I visited a firm that packs ready-to-fly kits for a large electronics chain. The kits carry the chain's own label, and the chain reopens the price every year. They want a small quadcopter that is flown through video goggles, with a camera that tilts. It will sell in the middle of the range, so cost matters, but the chain also pays for returns and counts every broken one.

Volume is 200,000 a year.

What they need:
- Ready to fly, no more than 900 g.
- With propellers off, it fits a bag pocket of 200 x 260 x 140 mm. Owners take propellers and battery off by hand, and a propeller must not go on the wrong corner.
- 16 minutes of hover on one charge.
- 7 N of thrust from each of the four rotors, for ten seconds at a time.
- 100 km/h in level flight.
- The camera looks at least 50 degrees above and 50 degrees below the horizon, measured with the aircraft standing on the ground.
- A hard landing on one front corner, counted as 20 N upward, breaks nothing.
- After a crash the chain's service desk replaces one corner and keeps the body.
- It senses obstacles ahead and the ground below, finds its position by satellite, and shows lights at every corner.
- A USB-C plug with the largest overmould, 12.35 x 6.5 mm, and a microSD card of 11 x 15 mm go in without opening the shell.
- Dry weather, 0 to 40 °C, take-off from grass and dusty ground.

The maker has moulding, pressure and sand casting, stamping, sheet-metal work, machining, grinding, extrusion, rubber pressing, painting, laminating and board assembly in house or near by, and buys motors, cells, bearings, optics and modules from the usual trade.

The designer's answer:

### What 16 minutes and 7 N ask for

I budget 795 g, which is 7.8 N, or 1.95 N a rotor in hover. Full thrust is 28 N, 3.6 times the weight.

The bag pocket decides the rotor size first. If the propellers had to stay on inside 200 mm, two discs in a row could be only 100 mm across. With the propellers off, they can be 135 mm. Four such discs have 0.057 m², so the ideal hover power is 7.8^1.5 / √(2 x 1.2 x 0.057) = 59 W. It goes with one over the diameter, so 100 mm discs would need 80 W. I allow 165 W from the battery for the 135 mm discs, with losses and electronics.

Six cells of 3.7 V and 2.0 Ah hold 44.4 Wh, and 44.4 / 165 = 0.27 h, or 16 minutes. Four larger cells of the same energy would work at 14.8 V and carry half as much current again, through thin leads in the arms.

### Removable propellers, not folding arms

Over the turning discs the aircraft is about 338 mm wide, against a pocket of 260 mm. Folding arms would solve that, but each would need a hinge without play that three motor leads, a light lead and an antenna cable pass through. Fixed arms with quick-release propellers leave 181 x 235 x 127 mm.

A nut would need a spanner, so each hub has three hooks. It is pressed down on a spring and twisted 44 degrees into seats. The drive torque turns it further into the lock, so the two senses of rotation need two hands of lock. Hand A has hooks 26 degrees wide, which do not enter B's 21 degree notches. Hand B's hooks reach a radius of 12.1 mm, and A's notches end at 11.45 mm.

### A body that lies flat at speed

The aircraft stands with its fuselage 25 degrees nose up. The rotors lean forward from the fuselage's own upright by 37 degrees in front and 29 behind. When the fuselage lies level in the wind, the thrust leans about 33 degrees and pulls forward with 7.8 x tan 33° = 5.1 N. At 100 km/h, 100 cm² of frontal area with a drag coefficient of 1 needs 4.6 N. Upright rotors on a level body would turn its top into the wind at the same speed.

Front and rear discs pass 7 mm apart in plan, and the rear hubs sit 23 mm higher.

### Rotor drive

At 7 N a rotor needs 100 W ideally. If half the shaft power is lost, that is 200 W, or 0.064 N m at 30,000 rpm. A bought 2406 outrunner of 1,750 rpm per volt gives 14 A / 183 rad/s per volt = 0.076 N m. At 30,000 rpm it needs 17 V before losses, out of 22.2 V. Four motors take 56 A, and the cells allow 60 A in bursts.

The 4 mm shaft runs in two 4 x 9 x 4 bearings in an aluminium base. A wave washer of 5 N takes out the play, and a clip under the lower bearing carries the lift.

### Corners that can be replaced

A one-piece body with arms would be cheaper to assemble, but one crash would scrap it. So there are four separate arms of glass-filled nylon, each a hollow aerofoil that is also the cable duct. Blades on the frame reach 8 mm into the arm's channel and take the bending, so the screws mainly hold the arm on.

The worst case is the hard landing: 20 N at 78 mm from the front root is 1.56 N m. The two blades there, about 3.5 and 2.1 mm wide and 12.5 and 8.6 mm high, have a section modulus of about 109 mm³. That makes 14 MPa in bending, or about 40 at the sharp corners of their roots; this nylon, damp, breaks at about 100. The foot also stands some 35 mm ahead of the root's middle, so a landing twists the root as well.

The front legs are part of the covers under the motor pods, and a landing pushes them into their seats. At the back the aircraft stands on two rubber feet on the battery, which saves two legs.

### Battery

The cells lie flat on one another in a flame-retardant case that slides into the fuselage from behind. A foam pad, squeezed from 6 to 5.1 mm, lets them swell. Ribs in the bay guide the case with 0.1 mm of play a side, so the two side latches only hold it lengthwise. Each latch is a leaf 1 mm thick, whose barb must move in by 0.86 mm to come free. If it bent in a 3 mm strip beside its grip pad, each release would strain it by about 1.5%; the strip is 7 mm long, which makes about 0.65%. At full thrust the pack of some 290 g pulls back with 0.29 x 28 / 0.795 x sin 33° = 5.6 N. One latch alone holds that: the pull bends its leaf inward by some 0.4 mm, friction left out, and the barb grips at least 0.76 mm deep. The plug hangs on a flat lead and is pushed in last.

### Camera tilt

The camera hangs between a direct-drive motor on one side and a hollow pivot on the other. A geared servo would add backlash that shows in the picture. If the camera weighs 30 g and its centre lies 5 mm off the axis, it needs 0.0015 N m; the motor is rated at 0.004. At full thrust it needs 3.6 times that, 0.0054: under the peak of 0.008, but the winding's heat is still to be worked out. The camera's lead goes through the hollow pivot, so tilting only twists it. Four silicone dampers keep rotor vibration away. A pin in a slot stops the camera at 70 degrees up and 65 down.

### Air, boards and cables

The processor gives off up to 6.5 W and the motor controller heats at full throttle. A 30 mm blower behind the brow draws air through a mesh with 0.8 mm holes and blows it along the main heat sink. The air leaves under the canopy's rear lip, over the controller's own sink. The controller sits between the rear arms, where the twelve motor leads end on its two long edges. Two vision cameras look ahead and two look down from the nose housing, and a range sensor and landing light sit in its chin.

### How the pieces are made at 200,000 a year

Shells, frame, arms and propellers are injection moulded. The frame's mould has four slides, for the bay, the front and the two sides. Motor bases, bell caps, gimbal yoke, camera case and sinks are die cast, and only seats and holes are machined. Side braces and antenna keepers are blanked from strip. Shafts are turned and ground. Bearings, stators, magnet rings, cells, camera optics, sensors and the blower are bought.

### Assembly and service

Main board, port board, flight controller and motor controller go into the frame first. Each arm is finished with motor, lights and cover and pushed onto the frame, and its motor leads are soldered; the front arms are screwed at once. Then come rear sink, deck, nose and gimbal. Keepers, blower, satellite module, canopy, side covers and surround close the body. The deck's four screws also hold the rear arms. To change an arm, the desk opens the shell, lifts off the rear sink, the blower or the satellite module, and the keeper beneath it over the antenna plugs, resolders three motor leads and plugs in the light and antenna leads.

### Check against the brief

- Mass: 795 g against 900 g. Met on the budget, to be weighed.
- Bag pocket: met, 181 x 235 x 127 mm in 200 x 260 x 140.
- Propellers and battery by hand, no wrong corner: met, as the wrong hooks are 5 degrees too wide or 0.65 mm too long.
- Hover: 44.4 Wh at 165 W last 16.1 minutes, only if the whole charge is used, with no reserve. The trade quotes hover down to an empty pack, but owners must land before that. The 165 W is my estimate, and 16 minutes allow no more than 166 W. To be tested. If it falls short, the pack needs larger cells; 105 g are left for them.
- 7 N a rotor: the motor covers the estimated torque. To be tested.
- 100 km/h: the blades' 71 mm pitch runs at 128 km/h at 30,000 rpm. To be tested.
- Camera: met, 70 degrees up and 65 down at the stops, against 50.
- Hard landing: 14 MPa from bending at the arm's root. If the blades take all 1.56 N m over their 8 mm, they press the arm's thin walls with at least 195 N. The stress in these walls, the twist there, the pod screws and the leg's joint are to be worked out before release, and tested.
- One corner replaced: possible, with a soldering iron. That the body survives isn't shown: the blades are the frame's, so the arm needs a section that breaks before them.
- Sensing, satellite position and lights: fitted; range and visibility to be tested.
- USB-C and card: a soft door covers both. The opening is 7.4 mm high at its narrowest; 6.6 mm would leave the thickest plug only 0.1 mm in all. The surround can shift 0.1 mm either way on its screws. I allow 0.1 mm each for the moulded places of the opening and of the port board's posts, and 0.1 mm for the socket and the plug in it. That is 0.4 mm either way, and the plug has 0.45 mm. The nose housing's rim leaves no room below, so the extra height lies above, and the port board sits high enough to hold the socket, whose middle is 1.7 mm above the board, in the middle of the opening. To be tested on moulded parts. The card's 11 mm fit beside the plug's 12.35 in the 29 mm free. Neither socket is in the model yet; both must be drawn.
- 0 to 40 °C, grass and dust: to be tested. The motors are open for cooling.
- Price: not costed; open until the pieces are priced and the chain has named its figure.

Some weak spots stay open. Without its battery the aircraft has no rear feet. Each latch bends mostly in the 7 mm strip beside its grip pad, and its life needs a test, with the pull that one latch holds, because a pack that slides out in flight brings the aircraft down. If a leaf fails, the pack needs a second catch. The blades' edges start from 1.05 mm of plastic, because thinner ones are hard to fill with polycarbonate, and that costs some efficiency.

design.py (build123d, millimetres) builds the pieces and their assembly, and ends with product, the parts list, where each made piece names the folder of its shop programs. Its other words: bodies: what moves as one, the first standing still; joins: how the copies of a body hold; joints: a tree, each at 0 in the pose drawn; stops: copies that meet at the end of a range; followers: pushed along until they touch; springs: their two ends; cables: drawn only; order: each copy with the way it comes from, and how far; show: about six seconds of the product at work; yearly: how many are made in a year; spec: the ratings, loads, sizes and flows of such a product; drives: what moves each axis; tools: tool points with their payload; balances: it walks, flies, swims or balances. Part 1 of 4:

FILE: design.py
"""First-person-view camera quadcopter: four direct-drive rotors and a tilting camera."""

import math
from functools import cache

from build123d import *


# Attitude. The aircraft stands nose up; the fuselage is laid out in its own axes x, u (aft) and w (up).
PITCH = 25
BODY = Rot(-PITCH, 0, 0)
WALL = 1.2
SEAM = 0.15
DRAFT = math.tan(math.radians(0.6))

# Screws: thread, head, head height, key, clearance hole, pilot in plastic
M2, M2_HEAD, M2_HEAD_H, M2_KEY, M2_CLEAR, M2_PILOT = 2.0, 3.6, 1.1, 1.5, 2.2, 1.6
M16, M16_HEAD, M16_HEAD_H, M16_KEY, M16_CLEAR, M16_PILOT = 1.6, 2.8, 0.9, 1.3, 1.8, 1.3
BOSS, BORE_CHAMFER = 4.6, 0.15

# Rotor axes: middle of the bell's lower rim, lean forward, lean inward
ROTORS = {"front": ((102.3, -66, 55.2), 12, 3), "rear": ((99.4, 72, 77.4), 4, 0)}

# Rotor motor, from the bell's lower rim
BELL_D, BELL_H, RING_H, RING_T = 29, 11.2, 9, 0.8
MAGNETS, MAGNET_T, MAGNET_W, AIR_GAP = 14, 1.6, 4.4, 0.2
TEETH, STACK_Z, STACK_H = 12, 1.2, 6
BASE_D, BASE_Z, BASE_T, TUBE_D, TUBE_TOP = 24, -4, 3, 11.5, 7.8
MOTOR_BEARING = (4, 5.6, 7.4, 9, 4)  # 684: bore, inner ring, inside of the outer ring, outside, width
MOTOR_BEARINGS_Z = (BASE_Z - 0.1, 2.4)  # the lower one stands proud, so that the clip slides on from the side
MOTOR_SCREW_R, MOTOR_SCREW_ANGLES = 8.5, (0, 120, 240)
SHAFT_D, SHAFT_Z, SHAFT_TOP = 4, -5.8, 22
SHAFT_PLAY, HUB_PLAY = 0.01, 0.06  # the shaft slides in its bearings under the wave washer, and the moulded hub on the shaft under the lock spring
COLLAR_D, COLLAR_T, WAVE_T = 5.2, 0.6, 0.4  # the shaft's collar, and the wave washer under it as fitted
CLIP_GROOVE, CLIP_T = 3.2, 0.6
PRESS, GLUE = 0.02, 0.02  # interference of a press fit, play of a bonded bearing seat

# Propeller lock and propeller
LOCK_TOP, LOCK_DECK, LOCK_ROOF, LOCK_SCREW_R = 14, 13, 12.6, 7.8
LOCK_WINDOW = (7.2, 10.2)  # radii: inside, under the rim
HOOKS = {"A": (26, 11.2), "B": (18, 12.1)}  # arc and radius: A is too wide for B's notches, B too long for A's
HOOK_ENTRY, HOOK_SEAT, HOOK_PLAY, DETENT = 38, 82, 0.25, 0.5
SPRING_D, SPRING_WIRE, SPRING_FITTED, SPRING_FREE = 6.2, 0.6, 4.5, 7.7
HUB_Z, HUB_D, BLADES, PROP_PITCH, BLADE_Z = 14.7, 15.4, 3, 71, 17.8
# Radius, leading edge, trailing edge, thickness, camber for each chord
BLADE = [(4.6, 6.1, -6.1, 4.2, 0), (8.4, 5, -5.3, 3.5, 0), (12.5, 5.5, -5.9, 2.8, 0.02), (19, 7, -8.4, 2.1, 0.04), (27, 7, -8.8, 1.7, 0.05), (37, 6.6, -8.2, 1.45, 0.05),
         (47, 5.6, -7.6, 1.3, 0.05), (56, 4.4, -7, 1.2, 0.045), (62, 2.8, -6.8, 1.15, 0.04), (65.5, 0, -6.8, 1.1, 0.03), (67.2, -3.8, -7, 1.1, 0.02)]
BLADE_WALL, BLADE_NOSE, BLADE_TAIL = 1.05, 0.8, 0.9  # the least wall that fills, and the lengths over which the edges run out from it

# Arms: aerofoils at root and tip (x, leading u, trailing u, w, thickness)
ARMS = {"front": ((27, -66.5, -25.8, 27.2, 15.8), (96, -90.5, -66.5, 17.3, 12.6)), "rear": ((30.7, -3.5, 28.8, 84.1, 14.6), (93, 28.3, 49.4, 96, 10.2))}
ARM_SWEEP = {"front": -0.34, "rear": 0.37}  # of the cable channel, u for each x
CHANNEL_END = {"front": (90.4, -84.9, -68.8, 16.9, 6.8), "rear": (87.5, 27.9, 43.8, 95.3, 6.6)}
LUGS = {"front": ((24.7, -59.6), (24.7, -30.4)), "rear": ((28, 2), (26.7, 21.3))}
LUG_T, LUG_W = 2.4, 5.6
LUG_SEAT_D, LUG_SEAT = 4, 0.4  # the front lugs slope, and are spot-faced square to their screws: across, and deep at the middle
SPIGOTS, SPIGOT_L, SPIGOT_PLAY = {"front": ((-55, -51.2), (-40, -37.6)), "rear": ((9, 11.8),)}, 7, 0.05  # blades of the frame that reach into the arms, u from and to
RIB_LEDGE = {"front": 1, "rear": 2.6}
STRIP_L, STRIP_W, STRIP_T, STRIP_X = 44, 2.6, 2.4, {"front": 63, "rear": 61.5}
STRIP_HOLE_D, STRIP_HOLE = 1.2, {"front": 5, "rear": 6.5}
FOIL = [(-0.01, 0.42), (0.08, 0.98), (0.3, 1.06), (0.6, 0.86), (0.88, 0.56), (1.005, 0.3)]
FULL = [(0, 0.5), (0.04, 1), (0.3, 1), (0.65, 1), (0.94, 0.96), (1.005, 0.55)]

# Motor pods, in the motor's axes
POD_R, POD_WAIST, POD_DEPTH, POD_FLOOR = 14.9, 5.8, 13, 1.6
TAIL = [(-7, 4, -10.5, -4), (0, 9, -14.4, 0), (7, 11.8, -17.2, 5.5), (13, 11.6, -18.4, 7.4), (18, 9.8, -18.4, 6.6), (22, 7.8, -17.8, 3.8), (24, 6.2, -17, 2)]  # y, half width, bottom, top
TAIL_YAW, TAIL_WAIST, TAIL_WIDEST = -0.13, -6.5, -4.4
POD_SEAM = [(-22, -6.5), (12, -8.5), (20, 6), (20, 12)]
POD_SEAM_X = (-15.3, -17.5)
POD_SCREWS, POD_SCREW_Z = ((-9.4, -5), (6.4, 7.6)), -9
TROUGH = {"front": [(-1, 2), (-0.8, -8.6), (4, -11), (7.8, -11), (8, 2)], "rear": [(-4.4, 2), (-4.2, -8), (0, -9.8), (4.8, -10), (5, 2)]}  # y, z
TAIL_LENS = (6.2, 15.6, 1.8, -7.3)  # wide, long, thick, middle
LEG = [(-6, -14.4, 9, 9.6), (-11, -14.3, 6.5, 8), (-16, -14.2, 3.6, 6.9), (-24, -14.1, 0.4, 5.7), (-35, -13.95, -3.3, 4.3), (-45, -13.8, -6.4, 3.1)]  # z, front, rear, half width
TIP_H, TIP_STEM = 9.1, 2.4
LEG_LENS = (2.5, 25.5, -28)  # wide, long, middle

# Hull, in standing axes: y, half width at the foot, the waist and the shoulder, crown
HULL = [(-66.5, 15, 14, 12.5, 108.5), (-63, 18.6, 17.2, 15.2, 113), (-59, 22, 20.2, 17.2, 117.2), (-54, 25.6, 23, 18.6, 121), (-47, 27.8, 25.8, 19.5, 124.6),
        (-39, 29.6, 28.2, 20, 126.6), (-29, 31, 30, 20.2, 127.3), (-18, 31.8, 31, 20.4, 126.2), (-5, 31.6, 30.8, 20.6, 122.8), (8, 30.6, 29.6, 20.8, 117.2),
        (21, 29.4, 28, 20.6, 109.4), (34, 28.2, 26, 20, 98.6), (47, 27, 24.4, 18.6, 86)]
FACE = [(38, -51.5), (50, -54.6), (61, -59), (75, -60), (92, -60.6), (106, -64.2), (118, -63.4)]  # z, y of the nose's middle
FACE_CROWN = 4.4  # how far the nose falls back at 22 from the middle
MASK_SEAM = [(-60.5, 120), (-56, 111.5), (-51.5, 106), (-51.5, 59), (-47, 53), (-47, 38)]
TONGUE = (12.8, -43.4, 113.5)  # half width, rear, foot
CANOPY_WALL, CANOPY_LIP = 1.4, (38, 101)
CANOPY_SCREW, CANOPY_SEAT_X = (-63, 49.3), (26.7, 27.8)  # u and w; x of the joint face and under the head
HOOK_X, HOOK_Y, HOOK_BARB = (22.7, 24.35), (15, 19), 0.8  # the canopy's rear hooks

# Gimbal surround
WINDOW_X, WINDOW_W = 16, (30.6, 70.2)
SCOOP_X, SCOOP_U, GRILLE_W, GRILLE_BARS = 10, -91, (86, 92), 6
MASK_SCREWS = ((18.1, 68.5, -100.7, -80.5, 25), (21.4, 32.1, -75.8, -68, 12))  # x, w, under the head, joint face, length
DOOR = (16, 18.3, 25.7)  # half width, w from, w to
DOOR_BARB = ((21.2, -64.6), (23.2, -66.7))  # w, and u of the surround's inner face
DOOR_PROUD, DOOR_PLUG_W = 1, 22
TETHER_AT, TETHER_D, TETHER_SLACK, TETHER_EYE = (14.9, 23), 1.3, 7, (-66.2, -65)  # the eye's faces in u
TETHER_TAIL = 4.7  # from the anchor's shoulder to the end by which it is pulled through the eye
MESH, MESH_HOLE, MESH_PITCH = (19.6, 7.6, 0.3), 0.8, 1.15

# Side covers, in u and w
SIDE_OUTLINE = [(-25, 26.4), (-26, 36.4, 2), (-61.8, 58.6, 4), (-59.6, 67, 3), (-46.2, 71, 1), (-43.4, 82.6, 2), (-14.2, 90), (-14.2, 76.2), (11, 76.2), (13, 69.5, 3), (-15.8, 26.4)]
BRACE = [(-27, 37.6, 2), (-61, 59, 3.6), (-58.8, 66.2, 2.6), (-46.6, 69.7, 0.6), (-15.4, 51.2, 0.6)]
BRACE_SEAT = [(-31.5, 32.3), (-72, 58), (-62, 78.8), BRACE[-1]]
BRACE_X, BRACE_T = 29, 1.2
VENT, VENT_X = [(-43.6, 70.3, 0.8), (-21.4, 76.2, 2), (-4.4, 66.2, 3), (-14, 52.9, 0.8)], 26
BRACE_SCREWS, BAND_SCREWS, BAND_X = ((-56.8, 61.8), (-26.8, 42.4)), ((3.3, 63), (-4.8, 52.4)), 27.2

# Rear deck: x, leading u, trailing u, thickness above and below the seam, fullness
DECK_W = 84.1
DECK = [(0, -26, 33.6, 11.8, 7.8, 1), (9, -26, 33.3, 11.7, 7.8, 1), (16, -25, 32.3, 11.3, 7.8, 1), (21, -21.5, 31, 10.1, 7.8, 0.85), (25, -14.5, 29.9, 8.6, 7.7, 0.5),
        (28, -7.4, 29.2, 7.7, 7.5, 0.18), (30.6, -3.5, 28.8, 7.3, 7.3, 0)]
DECK_FRONT, DECK_WINDOW, DECK_SCREW_W = -14, (16.6, 20), 88.6
SINK_KEY = (16.55, 17.55, 10, 14)  # tabs under the deck that lie in notches of the heat sink

# Centre frame
FRAME_X, FRAME_FRONT, FRAME_TOP, FRAME_BOTTOM, FRAME_HEEL = 22.3, -66, 80, 23.4, -16
BAY_X, BAY_U, BAY_W = 20.35, -48.3, (25.25, 77.75)
BULKHEAD_U = -50
GUIDE_X, GUIDE_W, GUIDE_WIDE, GUIDE_PLAY = 12, (27.6, 72.7), 1.4, 0.1  # ribs that guide the battery
FRAME_SIDE = [(FRAME_FRONT + 2.6, FRAME_BOTTOM), (FRAME_FRONT, FRAME_BOTTOM + 5), (FRAME_FRONT, FRAME_TOP), (24, FRAME_TOP), (24, 77), (13, 69.5), (FRAME_HEEL, 26), (FRAME_HEEL, FRAME_BOTTOM)]
NOSE_SCREWS, NOSE_TAB_X = ((-44.6, 10.6), (-38.8, 13)), (11.6, 15.4)
ABUTMENT_X, ABUTMENT_U, ABUTMENT_W = 21, SPIGOTS["front"][0], (19.2, 35.2)
CANOPY_REST_X, CANOPY_REST = 30, (-39.5, -28.2, 34.7, 36.2)

# Nose housing, from the middle between the stereo lenses; it looks down as the front rotors lean
NOSE = Pos(0, -56.4, 43.1) * Rot(ROTORS["front"][1], 0, 0)
STEREO_X, EYE_D, DOWN_Y, DOWN_Z = 30.2, 13.2, 9.4, -15.6
VISION_D, VISION_L = 9, 4.2
VISION_FLAT = (3.6, 2.2)  # from the axis, long: it clocks the module in its seat
BELLY_X, BUMPER_TOP = 26.6, 0.1
BELLY = [(2, 3.3, 46.2, 0), (-5.8, 3.45, 46, 0.1), (-10.5, 9.6, 45.8, 0.5), (-18.5, 24, 45.2, 2.2), (-24, 35, 44, 7)]  # z, front, rear, narrower by
CHIN = [(-8, 18.3, 8.8, 41.4), (-21.8, 18, 9.1, 41), (-28.4, 10.6, 13, 37)]  # z, half width, front, rear
RANGE_AT, LAMP_AT = (0, 20), (0, 30.5)

# Gimbal, from the tilt axis
TILT_U, TILT_W, TILT_RANGE = -89.5, 49.7, (-65, 70)
DRUM_D, DRUM_X, PIVOT_D, PIVOT_X = 23.6, (16, 25), 16.4, (-19, -14.8)
GIMBAL_BEARING = (3, 4.3, 5.7, 7, 3)  # 683
PIVOT_BEARING = (5, 5.9, 7.1, 8, 2.5)  # MR85
GIMBAL_BEARINGS_X = (16.4, 19.4, -17.7)
YOKE_U, BRACKET_U = (16, 17.5), (22, 23.5)
DAMPERS = [(x, w) for x in (-10, 10) for w in (-1, 13.5)]
BRACKET_SCREWS = [(s * x, w) for s in (-1, 1) for x, w in ((13.8, 39.3), (9, 73))]
LENS_X, LENS_FRONT, BARREL_D, LENS_D = -1, -16.5, 20.5, 17.6
CAMERA_X, CAMERA_Y, CAMERA_Z = (-13.4, 12), (-5, 8.4), 10.5
NECK_D, STUB_D, STOP_R, STOP_D, STOP_L = 16.7, 9.5, 6.4, 1.5, 4
CAMERA_SCREWS, CAMERA_HOLE, STOP_DEPTH = ((-9.4, 6.4), (8, -6.4)), 4.2, 2.7
SENSOR_Y, SENSOR_PEG, SENSOR_PEG_D = 2, 6.4, 1.5  # two pegs on a diagonal clock the sensor board

# Boards and cooling, in x, u and w
MAIN_W, MAIN_T, MAIN_U, MAIN_X = 82.5, 1, (-75, -20), 18.5
MAIN_SCREWS = [(x, u) for x in (-15.5, 15.5) for u in (-63, -31.5)]
KEEPER_X, KEEPER_U, KEEPER_W, KEEPER_T = 15.5, (-72, -23), 86.1, 0.4
CHIP, CHIP_T, CHIP_U = 17, 1.4, -47
SINK_W, SINK_T, SINK_HOLE = 85.7, 1.6, 4.4
SINK_FINS, SINK_NOTCH = (0, 3.4, 6.8, 10.6), (14.6, -59.6, -43)  # x of the fins; x and u of the notches over the side sockets
CAMERA_SOCKET, BLOWER_SOCKET, GNSS_SOCKET = (-16.4, -56.4), (16.4, -55), (-16.4, -46)
BLOWER_U, BLOWER_W, BLOWER_D, BLOWER_H, BLOWER_EAR, BLOWER_SCREWS = -61, 88.4, 30, 5.5, 1.4, ((-12.4, -48.6), (12.4, -48.6))
GNSS_U, GNSS_W, GNSS_SCREWS = -33, 95.3, ((-13, -39), (13, -39))
ESC_W, ESC_T, ESC_U, ESC_X = 81.8, 1.6, (-16, 27), 19.5
ESC_SCREWS = [(x, u) for x in (-16, 16) for u in (-13, 24)]
PHASE_X, PHASE_U = 17.6, (-7.5, -2.5, 2.5, 8.5, 13.5, 18.5)
STAGE, STAGES = (6, 4.6), [(s * 10, u) for s in (1, -1) for u in PHASE_U]  # one half bridge beside each phase pad
FET_T, PAD_T, FIN_W, FIN_TOP, FIN_PITCH = 1, 1.5, 89.8, 95, 3.4
SOCKET = (11, 22.5, 32, 5.6)  # half width, u from, u to, height
FC_POST_U, FC_T, FC_W, FC_X = -53.5, 1, (43, 69.5), 15
GROMMET, EYELET = (3.4, 5, 1), (1.7, 2.3, 4.4, 0.3)  # neck, flange and its thickness; bore, barrel, flange and its thickness
FC_U, GROMMET_L = FC_POST_U - GROMMET[2], FC_T + 2 * GROMMET[2]
FC_SCREWS = [(x, w) for x in (-12, 12) for w in (46, 66.5)]
PORT_W, PORT_T, PORT_U, PORT_X = 19.3, 1, (-65, -42), 15.2  # the USB socket's middle, 1.7 above the board, is the door's
PORT_SCREWS, PORT_PILOT = ((-6.5, -45), (6.5, -45)), 3.8
PORT_LINK, VISION_PLUG_X, VISION_PLUG_U = (5, -51), 12.8, (-55, -51.8)
TIP_BOARD_T = 0.8

# Battery
PACK_X, PACK_U, PACK_W, LID_W = 20.1, (-48, 36.3), (25.5, 77.5), 73.7
PACK_WALL, PACK_BACK, PACK_TAPER = 1.4, 2.2, 0.15
CELLS, CELL, CELL_U = 6, (7.4, 73, 32), PACK_U[0] + 2  # the cells lie flat, one on another, and swell into a foam pad under the lid
PACK_FLOOR, PACK_CEILING = PACK_W[0] + 1.2, PACK_W[1] - 1.3
TAB_X, TAB_W, TAB_SLOT, THERMISTOR_AT = 12.4, [28.6 + 7.6 * k for k in range(CELLS)], (6, 1), (-9, 52.6)
PACK_SCREW = (12.6, 70.2)
STRAP_X, STRAP_W, STRAP_SUNK, STRAP_RIDGE = 7, 46, 0.8, 54.5
LEAD_X, LEAD_W, LEAD_PITCH, LEAD_HOLE = 6, (47.5, 52.5), 7.4, 2.8  # the lead's root, and the holes for its two cores
LATCH = [(-19.5, 29, 1), (-11.2, 41.4, 1), (15.7, 41.4, 1.5), (6.5, 29, 1.5)]
LATCH_FLOOR, BARB, BARB_U, BARB_W = 17.6, 0.8, -16.3, (29.8, 31.2)
FOOT_X, FOOT_T, FOOT_TIP_U, FOOT_R = 17, 3.2, 36, 1.9
BMS_U, BMS_T, BMS_W, BMS_X, BMS_GUIDE_X = 29.2, 1.6, (PACK_FLOOR, 68.3), 17.6, 16.7
CUSHION, CUSHION_W = (16, 6), 30.6
BUTTON_AT, LEVEL_LIGHTS = (6, 31.5), (-1.5, -4.5, -7.5, -10.5)
SWITCH_H, PLUNGER_D, PLUNGER_FOOT, SWITCH_TRAVEL, BUTTON_TRAVEL = 1.4, 1.6, 0.9, 0.25, 0.5
BUTTON_BACK = PACK_U[1] - PACK_BACK - 1.3


def spot(axis, t, a, b):
    """A point t along the axis; a and b are the other two coordinates in the order x, y, z."""
    return Vector({"x": (t, a, b), "y": (a, t, b), "z": (a, b, t)}[axis])


def shrunk(corners, inset):
    """A polygon (a, b, corner radius) moved inward."""
    points = [Vector(*c[:2]) for c in corners]
    turn = math.copysign(1, sum(p.cross(q).Z for p, q in zip(points, points[1:] + points[:1])))
    out = []
    for k, p in enumerate(points):
        d0, d1 = (p - points[k - 1]).normalized(), (points[(k + 1) % len(points)] - p).normalized()
        q = p + Vector(-d0.Y - d1.Y, d0.X + d1.X) * (turn * inset / (1 + d0.dot(d1)))
        radius = corners[k][2] if len(corners[k]) > 2 else 0
        out.append((q.X, q.Y, radius and max(radius - inset * turn * math.copysign(1, d0.cross(d1).Z), 0.2)))
    return out


def outline(axis, t, corners, inset=0.0):
    """A polygon with rounded corners, square to the axis."""
    corners = shrunk(corners, inset)
    points, ends, edges = [spot(axis, t, a, b) for a, b, _ in corners], [], []
    for k, (p, (_, _, radius)) in enumerate(zip(points, corners)):
        back, on = (points[k - 1] - p).normalized(), (points[(k + 1) % len(points)] - p).normalized()
        half = math.acos(max(-1, min(1, back.dot(on)))) / 2
        reach = radius / math.tan(half)
        ends.append((p + back * reach, p + (back + on).normalized() * (radius / math.sin(half) - radius) if radius else None, p + on * reach))
    for k, (start, middle, end) in enumerate(ends):
        if middle is not None:
            edges.append(Edge.make_three_point_arc(start, middle, end))
        if (ends[(k + 1) % len(ends)][0] - end).length > 1e-6:
            edges.append(Edge.make_line(end, ends[(k + 1) % len(ends)][0]))
    return Wire(edges)


def prism(axis, corners, *levels):
    """The polygon drawn along the axis through levels: t, or (t, inset) for draft and chamfers."""
    levels = [level if isinstance(level, tuple) else (level, 0) for level in levels]
    return Solid.make_loft([outline(axis, t, corners, inset) for t, inset in levels], ruled=True)


def drafted(axis, corners, root, tip, slope=DRAFT):
    """A prism that has its size at the root and narrows toward the tip."""
    return prism(axis, corners, root, (tip, abs(tip - root) * slope))


def rect(a0, a1, b0, b1, radius=0):
    return [(a0, b0, radius), (a1, b0, radius), (a1, b1, radius), (a0, b1, radius)]


def slot(a, b, wide, long):
    return rect(a - wide / 2, a + wide / 2, b - long / 2, b + long / 2, min(wide, long) / 2 - 0.05)


def both_sides(half):
    """A symmetric polygon from its right half."""
    return [*half, *((-c[0], *c[1:]) for c in reversed(half) if c[0])]


def block(x0, x1, y0, y1, z0, z1):
    return Solid.make_box(abs(x1 - x0), abs(y1 - y0), abs(z1 - z0), Plane((min(x0, x1), min(y0, y1), min(z0, z1))))


def turned(axis, at, *steps):
    """A round body through steps (t, diameter)."""
    a, b = at
    points = [spot(axis, steps[0][0], a, b), *(spot(axis, t, a + d / 2, b) for t, d in steps), spot(axis, steps[-1][0], a, b)]
    return Solid.revolve(Face(Wire.make_polygon(points)), 360, Axis(points[0], spot(axis, 1, 0, 0)))


def post(axis, at, d, root, tip, slope=DRAFT):
    """A boss or a cored hole: it has its diameter at the tip and widens toward the root."""
    return turned(axis, at, (root, d + 2 * slope * abs(tip - root)), (tip, d))


def rod(axis, at, d, t0, t1):
    return turned(axis, at, (t0, d), (t1, d))


def sector(r0, r1, a0, a1, z0, z1):
    """Part of a ring about z, between two angles."""
    face = Face(Wire.make_polygon([(r0, 0, z0), (r1, 0, z0), (r1, 0, z1), (r0, 0, z1)]))
    return Solid.revolve(face, abs(a1 - a0), Axis.Z).rotate(Axis.Z, min(a0, a1))


def eased(points, closed):
    """The points through which a spline runs that these points steer."""
    inner = range(len(points)) if closed else range(1, len(points) - 1)
    out = [(points[k - 1] + points[k] * 4 + points[(k + 1) % len(points)]) / 6 for k in inner]
    return out if closed else [points[0], *out, points[-1]]


def loop(points):
    return Wire([Edge.make_spline(eased(points, True), periodic=True, parameters=list(range(len(points) + 1)))])


def flipped(shape):
    return shape.mirror(Plane.YZ)


def pair(*shapes):
    """Features of the left side with their mirror images."""
    return [*shapes, *map(flipped, shapes)]


def one(shapes):
    """The solid that a boolean leaves."""
    return max(shapes.solids(), key=lambda s: s.volume)


def facing(at, way):
    """A place whose z points this way."""
    return Plane(at, z_dir=way).location


def standing(u, w):
    """Fuselage u and w as y and z."""
    p = (BODY * Pos(0, u, w)).position
    return p.Y, p.Z


def rotor_place(end, side=1):
    (x, y, z), forward, inward = ROTORS[end]
    return Pos(side * x, y, z) * Rot(forward, -side * inward, 0)


CUT, KEEP = Mode.SUBTRACT, Mode.INTERSECT


# ---------------------------------------------------------------- hull
@cache
def hull(inset=0.0):
    """The fuselage's skin, in standing axes; canopy, surround and side covers are cut from it."""
    grid = []
    for y, foot, waist, shoulder, top in HULL:
        z = min(85, top - 23)
        half = [(foot + 0.5, 20), (foot, 42), ((foot + 2 * waist) / 3 + 0.1, z - 14), (waist + 0.1, z), ((waist + shoulder) / 2 + 0.3, (z + top - 9) / 2),
                (shoulder, top - 9.5), (shoulder - 2.2, top - 2.9), (shoulder * 0.52, top - 0.8), (0, top + 0.3)]
        grid.append(eased([Vector(a, y, b) for a, b in both_sides(half)], False))
    sections = []
    for i, row in enumerate(grid):
        points = []
        for k, p in enumerate(row):
            across = row[min(k + 1, len(row) - 1)] - row[max(k - 1, 0)]
            normal = across.cross(grid[min(i + 1, len(grid) - 1)][k] - grid[max(i - 1, 0)][k]).normalized()
            q = p + Vector(normal.X, 0, normal.Z) * (inset / (normal.X ** 2 + normal.Z ** 2))
            points.append(Vector(q.X, q.Y, p.Z if k in (0, len(row) - 1) else q.Z))
        sections.append(Wire([Edge.make_spline(points, parameters=list(range(len(points)))), Edge.make_line(points[-1], points[0])]))
    return Solid.make_loft(sections)


@cache
def nose_face(inset=0.0):
    """All that lies behind the surround's front face."""
    sections = []
    for z, y in [(30, FACE[0][1] + 1.6), *FACE, (132, FACE[-1][1] + 4)]:
        y, fall = y + inset * 1.05, FACE_CROWN * (34 / 22) ** 2
        arc = Edge.make_bezier((-34, y + fall, z), (0, y - fall, z), (34, y + fall, z))
        sections.append(Wire([arc, *Wire.make_polygon([(34, y + fall, z), (34, -30, z), (-34, -30, z), (-34, y + fall, z)], close=False).edges()]))
    return Solid.make_loft(sections)


@cache
def nose_skin(inset=0.0):
    return one(hull(inset) & nose_face(inset))


def mask_zones(grow=0.0):
    """The surround's share of the hull: all before its seam, and the tongue round the scoop."""
    half, rear, foot = TONGUE
    front = prism("x", [(-80, 135), (MASK_SEAM[0][0] - 6, 135), *MASK_SEAM, (-80, MASK_SEAM[-1][1])], (-40, -grow), (40, -grow))
    tongue = prism("z", both_sides([(half + 0.6, -75), (half - 0.3, rear, 2.5)]), (foot - grow, -grow), (135, -grow - 0.4))
    return front, tongue


def drum_notch(grow=0.0, further=0.0):
    return prism("x", rect(TILT_U - 40, TILT_U + DRUM_D / 2 + 0.9 + further, TILT_W - DRUM_D / 2 - 0.9, TILT_W + DRUM_D / 2 + 0.9, DRUM_D / 2 + 0.8), (WINDOW_X + 3.2, -grow), (40, -grow))


def foil(x, u0, u1, w, above, below=None, full=0.0, inset=0.0):
    """A section across x of an arm or of the deck."""
    shape = [(s + (a - s) * full, t + (b - t) * full) for (s, t), (a, b) in zip(FOIL, FULL)]
    above, below = (above / 2, above / 2) if below is None else (above, below)
    if inset > 0:  # the hollow has a sharper nose, for draft
        shape[1] = (shape[1][0] + 0.04 * inset, shape[1][1])
    corners = [(u0 + s * (u1 - u0), w + t * (above if 0 < k < 5 else below)) for k, (s, t) in enumerate(shape)] + [(u0 + s * (u1 - u0), w - t * below) for s, t in reversed(shape)]
    return loop([Vector(x, a, b) for a, b, _ in shrunk(corners, inset)])


def root_gap(grow, further=0.0):
    """Room for a front arm's root in the hull's pieces."""
    x, *section = ARMS["front"][0]
    return pair(Solid.extrude(Face(foil(x + 0.3 - grow - further, *section, inset=-grow)), (18, 0, 0)))


def canopy_trims(grow=0.0):
    """What is not canopy behind and below it."""
    edge = [standing(*c[:2]) for c in shrunk(SIDE_OUTLINE, -SEAM)]
    radii = [c[2] if len(c) > 2 else 0 for c in SIDE_OUTLINE]
    side = [(*p, r) for p, r in zip(edge[1:7], radii[1:7])]
    corners = [standing(-75, 28), standing(-25.4, 28), *side, standing(DECK_FRONT - 0.35, 94), CANOPY_LIP, (60, 112), (60, 0), (-60, 0)]
    return prism("x", corners, (-42, -grow), (42, -grow)), *(BODY * gap for gap in root_gap(0.45 + grow, 2))


def canopy_boss():
    return standing(*CANOPY_SCREW)


def canopy_edge(y):
    """z of the canopy's edge over the side cover."""
    (y0, z0), (y1, z1) = (standing(*c[:2]) for c in shrunk(SIDE_OUTLINE, -SEAM)[5:7])
    return z0 + (z1 - z0) * (y - y0) / (y1 - y0)


def make_canopy():
    inner, outer = CANOPY_SEAT_X
    (x0, x1), rim = HOOK_X, WALL + SEAM + 0.2
    with BuildPart() as canopy:
        add(hull())
        add(hull(CANOPY_WALL), mode=CUT)
        edge = canopy_edge(HOOK_Y[1])
        add(pair(one(prism("z", rect(x0, 34, *HOOK_Y), edge - 2, (edge + 24, -0.3)) & hull(0.5))))
        add([*mask_zones(SEAM), *canopy_trims(), BODY * drum_notch()], mode=CUT)
        # Hooks under the side covers' rims hold the rear end down
        hook = [(x0 + 0.05, 0.5), (x0 + 0.05, -rim - 2), (x1, -rim - 2), (x1 + HOOK_BARB, -rim - 1.1), (x1 + HOOK_BARB, -rim), (x1, -rim), (x1, 0.5)]
        add(pair(Solid.make_loft([outline("y", y, [(x, canopy_edge(y) + z) for x, z in hook]) for y in (HOOK_Y[0] + 0.05, HOOK_Y[1] - 0.05)], ruled=True)))
        # Screw seats; each runs up into the wall, so that the core draws
        y, z = canopy_boss()
        add(pair(one(prism("z", rect(inner, 34, y - 2.8, y + 2.8), (z - 3, 0), (z + 26, -0.3)) & hull(0.5))))
        add(pair(turned("x", (y, z), (20, M2_CLEAR), (outer, M2_CLEAR), (outer, M2_HEAD + 0.4), (35, M2_HEAD + 0.6))), mode=CUT)
    return one(canopy.part)


def window_outline():
    low, high = WINDOW_W
    return both_sides([(WINDOW_X, low, 4.5), (WINDOW_X, high - 1.6, 6.5), (0, high + 0.5, 60)])


def window_cuts(grow=0.0):
    """The camera's window, with notches for the tilt motor and the pivot."""
    window = prism("y", window_outline(), (-112, -0.5 - grow), (-70, -grow))
    motor = prism("y", rect(10, WINDOW_X + 3.6, TILT_W - DRUM_D / 2 - 0.9, TILT_W + DRUM_D / 2 + 0.9), (-112, -0.4 - grow), (-70, -grow))
    pivot = prism("y", rect(PIVOT_X[0] - 2.2, -10, TILT_W - PIVOT_D / 2 - 1.6, TILT_W + PIVOT_D / 2 + 1.6, 2), (-112, -0.4 - grow), (-70, -grow))
    return [window, motor, pivot, drum_notch(grow + 0.05, 18)]


def scoop(grow=0.0):
    """The intake: its floor runs level from the brow to the grille."""
    low, high = GRILLE_W
    rear = outline("y", SCOOP_U + grow, rect(-SCOOP_X + 1, SCOOP_X - 1, low - 0.3, high + 0.3, 1.8), -grow)
    front = outline("y", SCOOP_U - 18, rect(-SCOOP_X - 0.8, SCOOP_X + 0.8, low - 9, high + 1, 2.2), -grow)
    return Solid.make_loft([rear, front], ruled=True)


def port_cut(grow=0.0):
    half, low, high = DOOR
    return prism("y", rect(-half, half, low, high, 1.6), (-80, -0.2 - grow), (-62, -grow))


def eye_mouth(grow=0.0):
    """The door's room in front of the tether's eye."""
    return one(port_cut(0.02 + grow) & block(TETHER_AT[0] - 2.2, 30, -90, TETHER_EYE[0] + grow, 0, 40))


def under_mask(grow=0.0):
    """The nose housing's room under the surround, in standing axes."""
    eye = rod("y", (STEREO_X, 0), EYE_D + 0.7 + 2 * grow, -8, 24)
    return [NOSE * s for s in (block(-45, 45, -20, 40, -30, BUMPER_TOP + SEAM + grow), *pair(eye))]


HOOD_TRIM = [(-120, 36.5), (-77, 36.5), (-83, 66), (-83, 80), (-120, 80)]


def make_surround():
    flat = BODY.inverse()
    core = flat * nose_skin(WALL / 2)
    front, tongue = mask_zones()
    low, high = GRILLE_W
    with BuildPart() as surround:
        add(flat * nose_skin())
        for x, w, head, joint, _ in MASK_SCREWS:
            add(pair(turned("y", (x, w), (head, 5), (head + 0.5, 5.7), (min(head + 13, joint), 6))))
        add(flat * nose_skin(WALL), mode=CUT)
        add(flat * one(front + tongue), mode=KEEP)
        # Hood round the camera, and the intake's duct
        hood = prism("y", window_outline(), (-112, -0.5 - WALL), (-70, -WALL)) & prism("x", HOOD_TRIM, -30, 30)
        x, w = MASK_SCREWS[0][:2]
        web = drafted("y", [(x + 1.2, w - 1.2), (x - 1.2, w + 1.2), (x - 4.6, w - 0.6), (x - 1.4, w - 5)], MASK_SCREWS[0][2], -83.2)
        add([one(one(hood) & core), one(scoop(WALL) & core), *pair(one(web & core))])
        for x, w, head, joint, _ in MASK_SCREWS:
            add(pair(post("y", (x, w), 4.15, head + 0.3, joint)))
            if joint - head < 10:  # its seat lies behind the skin
                add(pair(one(post("y", (x, w), 5.6, head - 4, head + 1.4) & core)))
            add(pair(post("y", (x, w), M2_CLEAR, head - 6, joint + 0.5), post("y", (x, w), 4.2, head - 8, head)), mode=CUT)
        add([*window_cuts(), scoop(), port_cut()], mode=CUT)
        # The eye that keeps the door's tether, clear of a USB Type-C plug's 12.35 x 6.5 overmould
        (x, w), (near, far) = TETHER_AT, TETHER_EYE
        eye = one(drafted("y", rect(x - 1.9, DOOR[0] + 1.2, w - 2, DOOR[2] + 1.1, 0.6), -75, far) & core)
        add(one(eye.cut(eye_mouth(), rod("y", TETHER_AT, TETHER_D + 0.3, near - 1, far + 1))))
        pitch = 2 * (SCOOP_X - 1.2) / (GRILLE_BARS + 1)
        with BuildSketch(Plane.XZ.offset(-SCOOP_U + 0.5)):
            with Locations((0, (low + high) / 2)), GridLocations(pitch, 0, GRILLE_BARS + 1, 1):
                RectangleRounded(pitch - 1.15, high - low - 0.8, 0.4)
        extrude(amount=-WALL - 1, mode=CUT)
        add([*(flat * s for s in under_mask()), *root_gap(0.45)], mode=CUT)
    return one(surround.part)


def make_intake_mesh():
    wide, high, thick = MESH
    with BuildPart() as mesh:
        with BuildSketch():
            RectangleRounded(wide, high, 2)
            with HexLocations(MESH_PITCH / 2, 17, 5):
                Circle(MESH_HOLE / 2, mode=CUT)
        extrude(amount=thick)
    return mesh.part


def make_port_door():
    """A soft lid with a barb at one end and a tether at the other. Shut, the tether's bead snaps behind its eye; open, the door hangs on the anchor."""
    (half, _, high), flat, (near, far) = DOOR, BODY.inverse(), TETHER_EYE
    barb = [(half - 1.3, -1.4), (half - 0.1, -1.2), (half - 0.1, 0), (half + 0.5, 0.25), (half + 0.5, 0.45), (half - 0.3, 1.5), (half - 1.3, 1.5)]
    anchor = far + TETHER_SLACK
    with BuildPart() as door:
        plug = one(one(port_cut(-0.05) - flat * nose_face(WALL + 0.1)) & block(-30, 30, -90, near - 0.1, DOOR_PLUG_W, 40))
        add([plug, one(port_cut(0.4) - flat * nose_face(-0.02))])
        add(flat * Pos(0, -DOOR_PROUD, 0) * nose_face(), mode=KEEP)
        add(flipped(Solid.make_loft([outline("z", w, [(x, u + aft) for x, aft in barb]) for w, u in DOOR_BARB], ruled=True)))
        add(flat * under_mask()[0], mode=CUT)
        add(turned("y", TETHER_AT, (near - 2.2, TETHER_D), (far, TETHER_D), (far + 0.3, TETHER_D + 0.9), (far + 1.2, TETHER_D),
                   (anchor, TETHER_D), (anchor, TETHER_D + 1.2), (anchor + 1.3, TETHER_D), (anchor + TETHER_TAIL - 0.5, TETHER_D), (anchor + TETHER_TAIL, 0.8)))
        add(block(-7, 7, -80, -73.6, high - 0.9, high + 1), mode=CUT)  # nail slot
    return one(door.part)


def side_body(inset=0.0):
    """The left side cover as a solid, with the brace's seat and the vent's recess."""
    wall = prism("x", SIDE_OUTLINE, (FRAME_X + 0.2 - 2 * inset, inset), (34, inset + 0.15))
    seat = prism("x", BRACE_SEAT, (BRACE_X - inset, -0.15 - inset), (36, -0.25 - inset))
    vent = prism("x", VENT, (VENT_X - inset, 0.5 - inset), (36, -0.4 - inset))
    return one(one(wall & BODY.inverse() * hull(inset)).cut(seat, vent))


def lead_way(grow=0.0):
    """The cover's rim reaches the frame along its rear edge only; the front arm's leads pass behind the rest."""
    return prism("x", [(-70, 20), (-70, 96), (-12, 96), (-12, 79), (-38, 70), (-38, 50), (-23, 38), (-23, 20)], (15, -grow), (24.5 + grow, -grow))


def make_left_side_cover():
    with BuildPart() as cover:
        add(side_body())
        add(side_body(WALL), mode=CUT)
        add(lead_way(), mode=CUT)
        for at in BRACE_SCREWS:
            add(post("x", at, BOSS + 0.4, BRACE_X - 0.3, BRACE_X - 2))
            add(rod("x", at, M2_CLEAR, 20, 35), mode=CUT)
        for at in BAND_SCREWS:
            add(one(post("x", at, 6, 33, BAND_X - 1.1) & BODY.inverse() * hull(WALL / 2)))
            add(turned("x", at, (20, M2_CLEAR), (BAND_X, M2_CLEAR), (BAND_X, M2_HEAD + 0.3), (35, M2_HEAD + 0.5)), mode=CUT)
        for k in range(3):  # air slots
            u, w = -23 + 4.6 * k, 72.4 - 2.7 * k
            add(prism("x", [(u, w, 0.5), (u + 1.7, w - 1, 0.5), (u - 3.6, w - 8.4, 0.5), (u - 5.3, w - 7.4, 0.5)], VENT_X - 2, VENT_X + 1), mode=CUT)
    return one(cover.part)


def mirrored(make):
    with BuildPart() as other:
        add(flipped(make()))
    return other.part


def make_right_side_cover():
    return mirrored(make_left_side_cover)


def make_brace():
    with BuildPart() as brace:
        extrude(Face(outline("z", 0, BRACE)), BRACE_T, dir=(0, 0, 1))
        with Locations(*BRACE_SCREWS):
            Hole(M2_CLEAR / 2)
    return brace.part


# ---------------------------------------------------------------- deck and frame
@cache
def deck_body(inset=0.0):
    """Deck and saddle as one aerofoil that swells between the rear arms."""
    rows = [(-x, *rest) for x, *rest in reversed(DECK[1:])] + DECK
    sections = []
    for k, (x, u0, u1, above, below, full) in enumerate(rows):
        before, after = rows[max(k - 1, 0)], rows[min(k + 1, len(rows) - 1)]
        flare = math.hypot(1, (after[1] - before[1]) / (after[0] - before[0])) - 1
        x += math.copysign(0.4, x) if inset and k in (0, len(rows) - 1) else 0
        sections.append(foil(x, u0 + inset * flare, u1, DECK_W, above, below, full, inset))
    return Solid.make_loft(sections)


def arm_way(end):
    """The direction of an arm's cable channel, square to its motor's axis, in fuselage axes."""
    axis = (BODY.inverse() * rotor_place(end)).z_axis.direction
    return Vector(1, ARM_SWEEP[end], -(axis.X + axis.Y * ARM_SWEEP[end]) / axis.Z)


def lug_level(end, x, u):
    """w of the middle of an arm's lugs; they slope with the arm."""
    x_root, _, _, w, _ = ARMS[end][0]
    return w + (x - x_root) * arm_way(end).Z


def lug_room(end, side):
    """All above (1) or below (-1) the face of the left arm's lugs that looks the other way."""
    a, b = (lug_level(end, x, 0) - side * LUG_T / 2 for x in (20, 40))
    return prism("y", [(20, a), (40, b), (40, b + side * 30), (20, a + side * 30)], -80, 40)


def deck_window(grow=0.0):
    half, rear = DECK_WINDOW
    return prism("z", both_sides([(half + 1, -30), (half - 0.4, rear, 3.6)]), (FIN_W - 3, -grow), (100, -0.4 - grow))


def plug_notch(grow=0.0):
    return prism("y", rect(-SOCKET[0] - 0.6, SOCKET[0] + 0.6, ESC_W + ESC_T - 1.6, ESC_W + ESC_T + SOCKET[3] + 0.6, 1.2), (24, -grow), (40, -grow - 0.2))


def make_deck():
    core = deck_body(WALL / 2)
    with BuildPart() as deck:
        add(deck_body())
        add(deck_body(WALL), mode=CUT)
        add(one(one(deck_window(WALL) & block(-30, 30, -40, 40, FIN_W, 99)) & core))  # the window's rim holds the heat sink down
        add(pair(drafted("z", rect(*SINK_KEY), FIN_W + 0.1, FIN_W - 1.4)))
        for x, u in LUGS["rear"]:
            boss = one(one(post("z", (x, u), 5.6, 98, DECK_W - 2) & core) - lug_room("rear", -1))
            add(pair(one(boss & block(0, DECK[-1][0], -40, 40, 70, 100))))
            add(pair(turned("z", (x, u), (80, M2_CLEAR + 0.2), (DECK_SCREW_W, M2_CLEAR - 0.05), (DECK_SCREW_W, M2_HEAD + 0.3), (98, M2_HEAD + 0.6))), mode=CUT)
        add(block(-40, 40, DECK_FRONT, 50, DECK_W + 0.2, 110), mode=KEEP)
        add([deck_window(), plug_notch()], mode=CUT)
    return one(deck.part)


def bay(grow=0.0):
    return prism("y", rect(-BAY_X, BAY_X, *BAY_W, 1), (BAY_U - grow, -grow), (45, -0.85 - grow))

def bay_guides():
    """Ribs along the bay; their crests have no draft and hold the battery without shake, and their ends are ramps."""
    def rib(corners, end):
        return Solid.make_loft([outline("y", u, corners(half, sunk)) for u, half, sunk in ((BAY_U - 0.1, GUIDE_WIDE / 2 + 0.2, 0), (end - 2.5, GUIDE_WIDE / 2 - 0.3, 0), (end, GUIDE_WIDE / 2 - 0.35, 0.45))], ruled=True)

    def side(w, end):
        crest = PACK_X + GUIDE_PLAY - PACK_TAPER * (LID_W - w - GUIDE_WIDE / 2) / (LID_W - PACK_W[0] - 1)
        return rib(lambda half, sunk: rect(crest + sunk, BAY_X + 1.2, w - half, w + half), end)

    floor = rib(lambda half, sunk: rect(GUIDE_X - half, GUIDE_X + half, BAY_W[0] - 1.2, PACK_W[0] - GUIDE_PLAY - sunk), FRAME_HEEL - 0.3)
    roof = rib(lambda half, sunk: rect(GUIDE_X - half, GUIDE_X + half, PACK_W[1] + GUIDE_PLAY + sunk, BAY_W[1] + 1.2), 23)
    return pair(floor, roof, side(GUIDE_W[0], FRAME_HEEL), side(GUIDE_W[1], 15))


def channel_span(end, x, us):
    """Floor and roof of the left arm's cable channel at x, where a blade between these two u comes nearest to them."""
    edge = foil(*between(channel_root(end), CHANNEL_END[end], x)).edge()
    levels = [p.Z for p in edge.positions([k / 1200 for k in range(1200)]) if us[0] <= p.Y <= us[1]]
    middle = (min(levels) + max(levels)) / 2
    return max(w for w in levels if w < middle) + SPIGOT_PLAY, min(w for w in levels if w > middle) - SPIGOT_PLAY


def spigot_side(end, us):
    """Side view (x, w) of a spigot: it bears on the floor and the roof of the arm's channel, and takes the arm's bending off the lugs."""
    x = ARMS[end][0][0]
    (low, high), (tip_low, tip_high) = (channel_span(end, x + along, us) for along in (0, SPIGOT_L))
    nose = [(x + SPIGOT_L, tip_low), (x + SPIGOT_L + 1, tip_low + 0.8), (x + SPIGOT_L + 1, tip_high - 0.8), (x + SPIGOT_L, tip_high)]
    if end == "front":
        return [(FRAME_X - 0.5, low), (x, low), *nose, (x, high), (FRAME_X - 0.5, high + 0.3)]
    return [(BAY_X + 1.1, DECK_W - 7), (x - 0.3, DECK_W - 6.8), (x - 0.3, low - 0.1), (x, low), *nose, (x, high), (BAY_X + 1.1, DECK_W + 1)]


def spigots(end):
    found = []
    for us in SPIGOTS[end]:
        side = prism("y", spigot_side(end, us), us[0] - 1, us[1] + 1)
        if end == "front":
            flanks = drafted("x", rect(us[0] + 0.1, us[1] - 0.1, 0, 50), FRAME_X - 1, 40)
        else:
            flanks = drafted("z", rect(0, 50, *us), DECK_W - 8, DECK_W + 10)
        found.append(one(side & flanks))
    return found


def front_room(grow=0.0):
    return prism("y", rect(-BAY_X, BAY_X, BAY_W[0], BAY_W[1] + 0.3, 1.5), (BULKHEAD_U + grow, -grow), (FRAME_FRONT - 20, -0.36 - grow))


def side_bosses():
    """u, w and height of the bosses on each side of the frame."""
    return [(CANOPY_SCREW, CANOPY_SEAT_X[0] - 0.06), *((at, BRACE_X - 2) for at in BRACE_SCREWS), *((at, BAND_X - 1.1) for at in BAND_SCREWS)]


def top_bosses():
    """Place, top and hole depth of the bosses that carry the boards and keepers."""
    keepers = [(x, u) for x in (-KEEPER_X, KEEPER_X) for u in KEEPER_U]
    return [*((at, MAIN_W, 3.7) for at in MAIN_SCREWS), *((at, KEEPER_W, 5.4) for at in keepers), *((at, ESC_W, 4.1) for at in ESC_SCREWS)]


def make_frame():
    root_x = ARMS["front"][0][0]
    with BuildPart() as frame:
        # Battery bay with its side walls, the saddle for the rear arms, and the shelf over the gimbal
        add(prism("x", FRAME_SIDE, -FRAME_X, FRAME_X))
        saddle = one(deck_body() & block(-40, 40, DECK_FRONT, 50, 60, DECK_W + 0.1))
        add([one(saddle - deck_body(WALL)), one(deck_body(WALL / 2) & block(-FRAME_X + 0.3, FRAME_X - 0.3, 20, 50, 60, FRAME_TOP))])
        add(prism("x", [(MAIN_U[0], FRAME_TOP), (MAIN_U[0], FRAME_TOP - 1.3), (FRAME_FRONT + 1, FRAME_TOP - 1.5), (FRAME_FRONT + 1, FRAME_TOP)], -18.4, 18.4))
        add([bay(), front_room(), plug_notch()], mode=CUT)
        add(bay_guides())
        # Arm seats
        add(pair(*spigots("front"), *spigots("rear")))
        for x, u in LUGS["rear"]:
            tip = min(x + 2.5, DECK[-1][0] - 0.1)
            add(pair(one(drafted("z", [(BAY_X + 1.2, u - 2.7), (tip, u - 2.55, 1), (tip, u + 2.55, 1), (BAY_X + 1.2, u + 2.7)], 76.7, 88, 0.015) - lug_room("rear", 1))))
            add(pair(post("z", (x, u), M2_PILOT, 90, 77.9)), mode=CUT)
        for x, u in LUGS["front"]:
            add(pair(one(drafted("x", rect(u - 2.7, u + 2.7, 26, 36.4, 1), FRAME_X - 0.5, root_x - 0.1) - lug_room("front", -1))))
        # The front arm's root bears on an abutment over its whole depth; a rib backs the canopy's tail
        add(pair(drafted("x", rect(*ABUTMENT_U, *ABUTMENT_W, 0.8), ABUTMENT_X, root_x), drafted("x", rect(*CANOPY_REST, 0.4), FRAME_X - 0.5, CANOPY_REST_X)))
        add(pair(*(post("z", at, M2_PILOT, 24, 35.2) for at in LUGS["front"])), mode=CUT)
        # Posts for the surround, the gimbal and the flight controller
        for x, w, head, joint, length in MASK_SCREWS:
            add(pair(post("y", (x, w), BOSS - 0.1, BULKHEAD_U + 0.5, joint)))
            add(pair(drafted("y", rect(x, FRAME_X - 0.6, w - 1.9, w + 1.9), BULKHEAD_U + 0.4, FRAME_FRONT + 0.3)))
            add(pair(post("y", (x, w), M2_PILOT, joint - 1, head + length + 0.8)), mode=CUT)
        for at, front in [*((at, FRAME_FRONT) for at in BRACKET_SCREWS), *((at, FC_POST_U) for at in FC_SCREWS)]:
            add(post("y", at, BOSS - 0.6, BULKHEAD_U + 0.5, front))
            add(post("y", at, M16_PILOT, front - 1, front + 4.2), mode=CUT)
        for at, top, depth in top_bosses():
            add(post("z", at, BOSS - 0.4, FRAME_TOP - 0.5, top))
            add(post("z", at, M16_PILOT, top + 1, top - depth), mode=CUT)
        for at, top in side_bosses():
            add(pair(post("x", at, BOSS, FRAME_X - 0.5, top)))
            add(pair(post("x", at, M2_PILOT, top + 1, max(top - 5.4, BAY_X + 1.3))), mode=CUT)
        # Port board and nose housing hang under the bay
        for at in PORT_SCREWS:
            add(post("z", at, BOSS - 0.4, FRAME_BOTTOM + 0.5, PORT_W + PORT_T))
            add(post("z", at, M16_PILOT, PORT_W, PORT_W + PORT_T + PORT_PILOT), mode=CUT)
        inner, outer = NOSE_TAB_X
        (u0, w0), (u1, w1) = NOSE_SCREWS
        tab = [(u0 - 2.6, FRAME_BOTTOM + 0.5), (u0 - 2.3, w0 - 3.4, 2.1), (u1 + 2.3, w1 - 1.5, 2.1), (u1 + 2.6, FRAME_BOTTOM + 0.5)]
        flanks = [(inner - 0.3, FRAME_BOTTOM + 1), (inner, w0 - 2.1), (outer, w0 - 2.1), (outer, FRAME_BOTTOM + 1)]
        add(pair(one(prism("x", tab, inner - 1, (outer + 1, 0.06)) & prism("y", flanks, u0 - 5, u1 + 5))))
        add(pair(*(post("x", at, M16_PILOT, outer + 1, inner - 1) for at in NOSE_SCREWS)), mode=CUT)
        # Windows for the battery's latches, ways for the cables
        add(pair(prism("x", rect(BARB_U - 4.2, BARB_U + 0.15, BARB_W[0] - 0.4, BARB_W[1] + 0.4), BAY_X - 1, FRAME_X + 1)), mode=CUT)
        add(prism("z", rect(-16.5, 16.5, FRAME_FRONT - 3, -53, 1.5), FRAME_BOTTOM - 1, BAY_W[0] + 1), mode=CUT)
        add([prism("z", rect(*x, -60, -54.5, 1.5), BAY_W[1] - 1, FRAME_TOP + 1) for x in ((-20, -3), (3, 20))], mode=CUT)
    return one(frame.part)


# ---------------------------------------------------------------- nose
def belly(inset=0.0):
    sections = []
    for z, front, rear, less in BELLY:
        half = BELLY_X - less
        corners = both_sides([(half * 0.53, front, 9), (half, front + 3.6, 2), (half, rear, 3)])
        sections.append(outline("z", z + (inset if z > 0 else inset * (1 if z < -20 else 0.5)), corners, inset * (1 if z > -7 else 1.3)))
    return Solid.make_loft(sections, ruled=True)


def chin(inset=0.0):
    sections = []
    for z, half, front, rear in CHIN:
        corners = both_sides([(half * 0.6, front, 5), (half, front + half * 0.24, 3.2), (half, rear, 3.2)])
        sections.append(outline("z", z + inset * (1 if z < -25 else 0.4), corners, inset))
    return Solid.make_loft(sections, ruled=True)


def over_nose(grow=0.0):
    """The room of the frame and the front arms above the nose housing, in its axes."""
    place = NOSE.inverse() * BODY
    half = [(FRAME_X + 0.3 + grow, FRAME_BOTTOM - 0.2 - grow), (FRAME_X + 0.3 + grow, 26 - grow), (60, 26 - grow), (60, 90)]
    return [place * s for s in (prism("y", both_sides(half), -90, 10), *pair(blade("front", -0.35 - grow, 0.35)))]


def arm_mouth(grow=0.0):
    """The wall is open where the front arm's leads leave its root."""
    x, *section = ARMS["front"][0]
    mouth = Solid.extrude(Face(foil(x + 1, *section, inset=-0.6 - grow)), (FRAME_X - x - 1, 0, 0))
    return one(NOSE.inverse() * BODY * mouth & block(0, 50, DOWN_Y + 2.6 - grow, 60, -30, 30))


def lead_shaft(grow=0.0):
    front, rear, outer = VISION_L + 1.7, DOWN_Y + 3.8, STEREO_X + 3.2
    plan = [(21, front + 2, 1), (24, front + 2, 1), (25.6, front, 1), (outer, front, 2.2), (outer, rear, 2.2), (21, rear, 1)]
    return prism("z", plan, (12, -grow), (-6.8 - grow, 0.2 - grow))


def make_nose():
    eye, down = (STEREO_X, 0), (STEREO_X - 0.5, DOWN_Y)
    with BuildPart() as nose:
        add([belly(), chin()])
        add(block(-50, 50, -5, 60, BUMPER_TOP, 10), mode=CUT)
        add(pair(turned("y", eye, (0, EYE_D - 2.2), (1, EYE_D - 0.2), (DOWN_Y, EYE_D + 0.05))))
        add(pair(turned("z", down, (DOWN_Z, EYE_D - 1), (DOWN_Z + 0.6, EYE_D - 0.1), (-0.3, EYE_D + 0.3))))
        add([belly(WALL), chin(WALL)], mode=CUT)
        # Seats of the four vision cameras, and the shaft for their leads
        flat, long = VISION_FLAT[0] + 0.02, VISION_FLAT[1] - 0.1
        seat = turned("y", eye, (-1, VISION_D + 0.9), (0.5, VISION_D + 0.16), (VISION_L + 0.5, VISION_D + 0.06), (VISION_L + 0.5, 4), (DOWN_Y, 3.9))
        add(pair(one(seat - block(20, 40, VISION_L + 0.5 - long, 20, -10, -flat))), mode=CUT)
        seat = turned("z", down, (DOWN_Z - 1, VISION_D + 0.18), (DOWN_Z + VISION_L + 0.3, VISION_D + 0.06), (DOWN_Z + VISION_L + 0.3, 6), (DOWN_Z + VISION_L + 1.5, 6))
        add(pair(one(seat - block(20, 40, DOWN_Y + flat, 30, DOWN_Z + VISION_L + 0.3 - long, 0))), mode=CUT)
        add(pair(lead_shaft()), mode=CUT)
        add(pair(post("z", down, 6, 12, DOWN_Z + 2)), mode=CUT)
        add([*over_nose(), *pair(arm_mouth())], mode=CUT)
        # Screw seats, range sensor and landing light
        for at in nose_screws():
            add(pair(one(prism("z", rect(NOSE_TAB_X[1] + 0.05, 20, at[0] - 2.2, at[0] + 2.2), at[1] + 2.2, (-30, -0.2)) & chin(WALL / 2))))
            add(pair(turned("x", at, (10, M16_CLEAR), (NOSE_SEAT_X, M16_CLEAR), (NOSE_SEAT_X, M16_HEAD + 0.3), (40, M16_HEAD + 0.7))), mode=CUT)
        floor = CHIN[-1][0]
        with BuildSketch(Plane.XY.offset(floor - 1)):
            with Locations(RANGE_AT):
                RectangleRounded(11.1, 5.1, 2.3)
            with Locations(LAMP_AT):
                Circle(2.55)
        extrude(amount=WALL + 2, mode=CUT)
    return one(nose.part)


NOSE_SEAT_X = NOSE_TAB_X[1] + 1.2


def nose_screws():
    points = [(NOSE.inverse() * BODY * Pos(0, u, w)).position for u, w in NOSE_SCREWS]
    return [(p.Y, p.Z) for p in points]


# ---------------------------------------------------------------- arms
def between(root, tip, x):
    return tuple(a + (b - a) * (x - root[0]) / (tip[0] - root[0]) for a, b in zip(root, tip))


@cache
def blade(end, inset=0.0, further=0.0):
    """The left arm's aerofoil, in fuselage axes."""
    root, tip = ARMS[end]
    return Solid.make_loft([foil(*row, inset=inset) for row in (between(root, tip, root[0] - further), tip)], ruled=True)


def to_motor(end):
    return rotor_place(end).inverse() * BODY


def lug(end, at, reach):
    """A lug and the rib that carries it on along the inside of the arm."""
    (x, u), way = at, arm_way(end)
    sections = []
    for t, grow in ((-2.2, -0.03), (ARMS[end][0][0] - x, 0.025), (reach, reach * DRAFT)):
        mid, w = u + t * way.Y, lug_level(end, x + t, u)
        sections.append(outline("x", x + t, rect(mid - LUG_W / 2, mid + LUG_W / 2, w - LUG_T / 2, w + LUG_T / 2), -grow))
    return Solid.make_loft(sections, ruled=True)


def over_mouth(grow=0.0):
    """At the motor's cup the channel ducks under the floor."""
    ceiling = BASE_Z - POD_FLOOR + 0.3
    return prism("y", [(-16.6, 8), (-16.6, ceiling + 0.1), (0, ceiling - 0.15), (0, 8)], (-25, grow), (25, grow))


def channel_root(end):
    x, u0, u1, w, thick = ARMS[end][0]
    return x, u0 + 1.4, u1 - 3.2, w, thick - 3


@cache
def channel(end, grow=0.0):
    """The cable channel, less the rib along its leading edge and the solid trailing edge, which carry the lugs."""
    x, tip, way = ARMS[end][0][0], CHANNEL_END[end], arm_way(end)
    start = between(channel_root(end), tip, x - 1)
    room = Solid.make_loft([foil(*start, inset=-grow), foil(tip[0] + grow, *tip[1:], inset=-grow)], ruled=True)
    if grow:
        return one(room - to_motor(end).inverse() * over_mouth(grow))
    ribs = []
    front_lug, rear_lug = LUGS[end]
    for (lug_x, u), toward, half, back in ((front_lug, -1, LUG_T / 2, 0), (rear_lug, 1, LUG_T / 2, 0), (rear_lug, 1, 12, RIB_LEDGE[end])):
        sections = []
        for t, share in ((x - 2, 1), (tip[0] + 1, -0.35)):
            edge, level, more = u + (t - lug_x) * way.Y - toward * LUG_W / 2 + back * share, lug_level(end, t, u), 0.03 + (t - x + 2) * DRAFT
            sections.append(outline("x", t, rect(*sorted((edge, edge + toward * 25)), level - half, level + half), -more))
        ribs.append(Solid.make_loft(sections, ruled=True))
    return one(room.cut(*ribs, to_motor(end).inverse() * over_mouth()))


def strip_place(end):
    """Where the light strip lies on the trailing edge, in the motor's axes: x along it, y outward."""
    root, tip = ARMS[end]
    rows = [between(root, tip, STRIP_X[end] + d) for d in (-10, 10)]
    a, b = ((to_motor(end) * Pos(x, u1 - 0.6, w + 0.2)).position for x, _, u1, w, _ in rows)
    along = (b - a).normalized()
    return Plane((a + b) / 2, x_dir=along, z_dir=along.cross(Vector(0, 0, 1).cross(along))).location


def strip_way(end):
    """The way out of the strip's pocket: square to the cable channel."""
    return Vector(0, 0, 1).cross((to_motor(end) * Pos(arm_way(end))).position - to_motor(end).position).normalized()


def strip_hole(end):
    """Mouth and direction of the hole that takes the strip's lead along the chord into the channel."""
    return (strip_place(end) * Pos(STRIP_L / 2 - 3, -1.5, 0.55)).position, (to_motor(end) * Pos(0, -1, 0)).position - to_motor(end).position
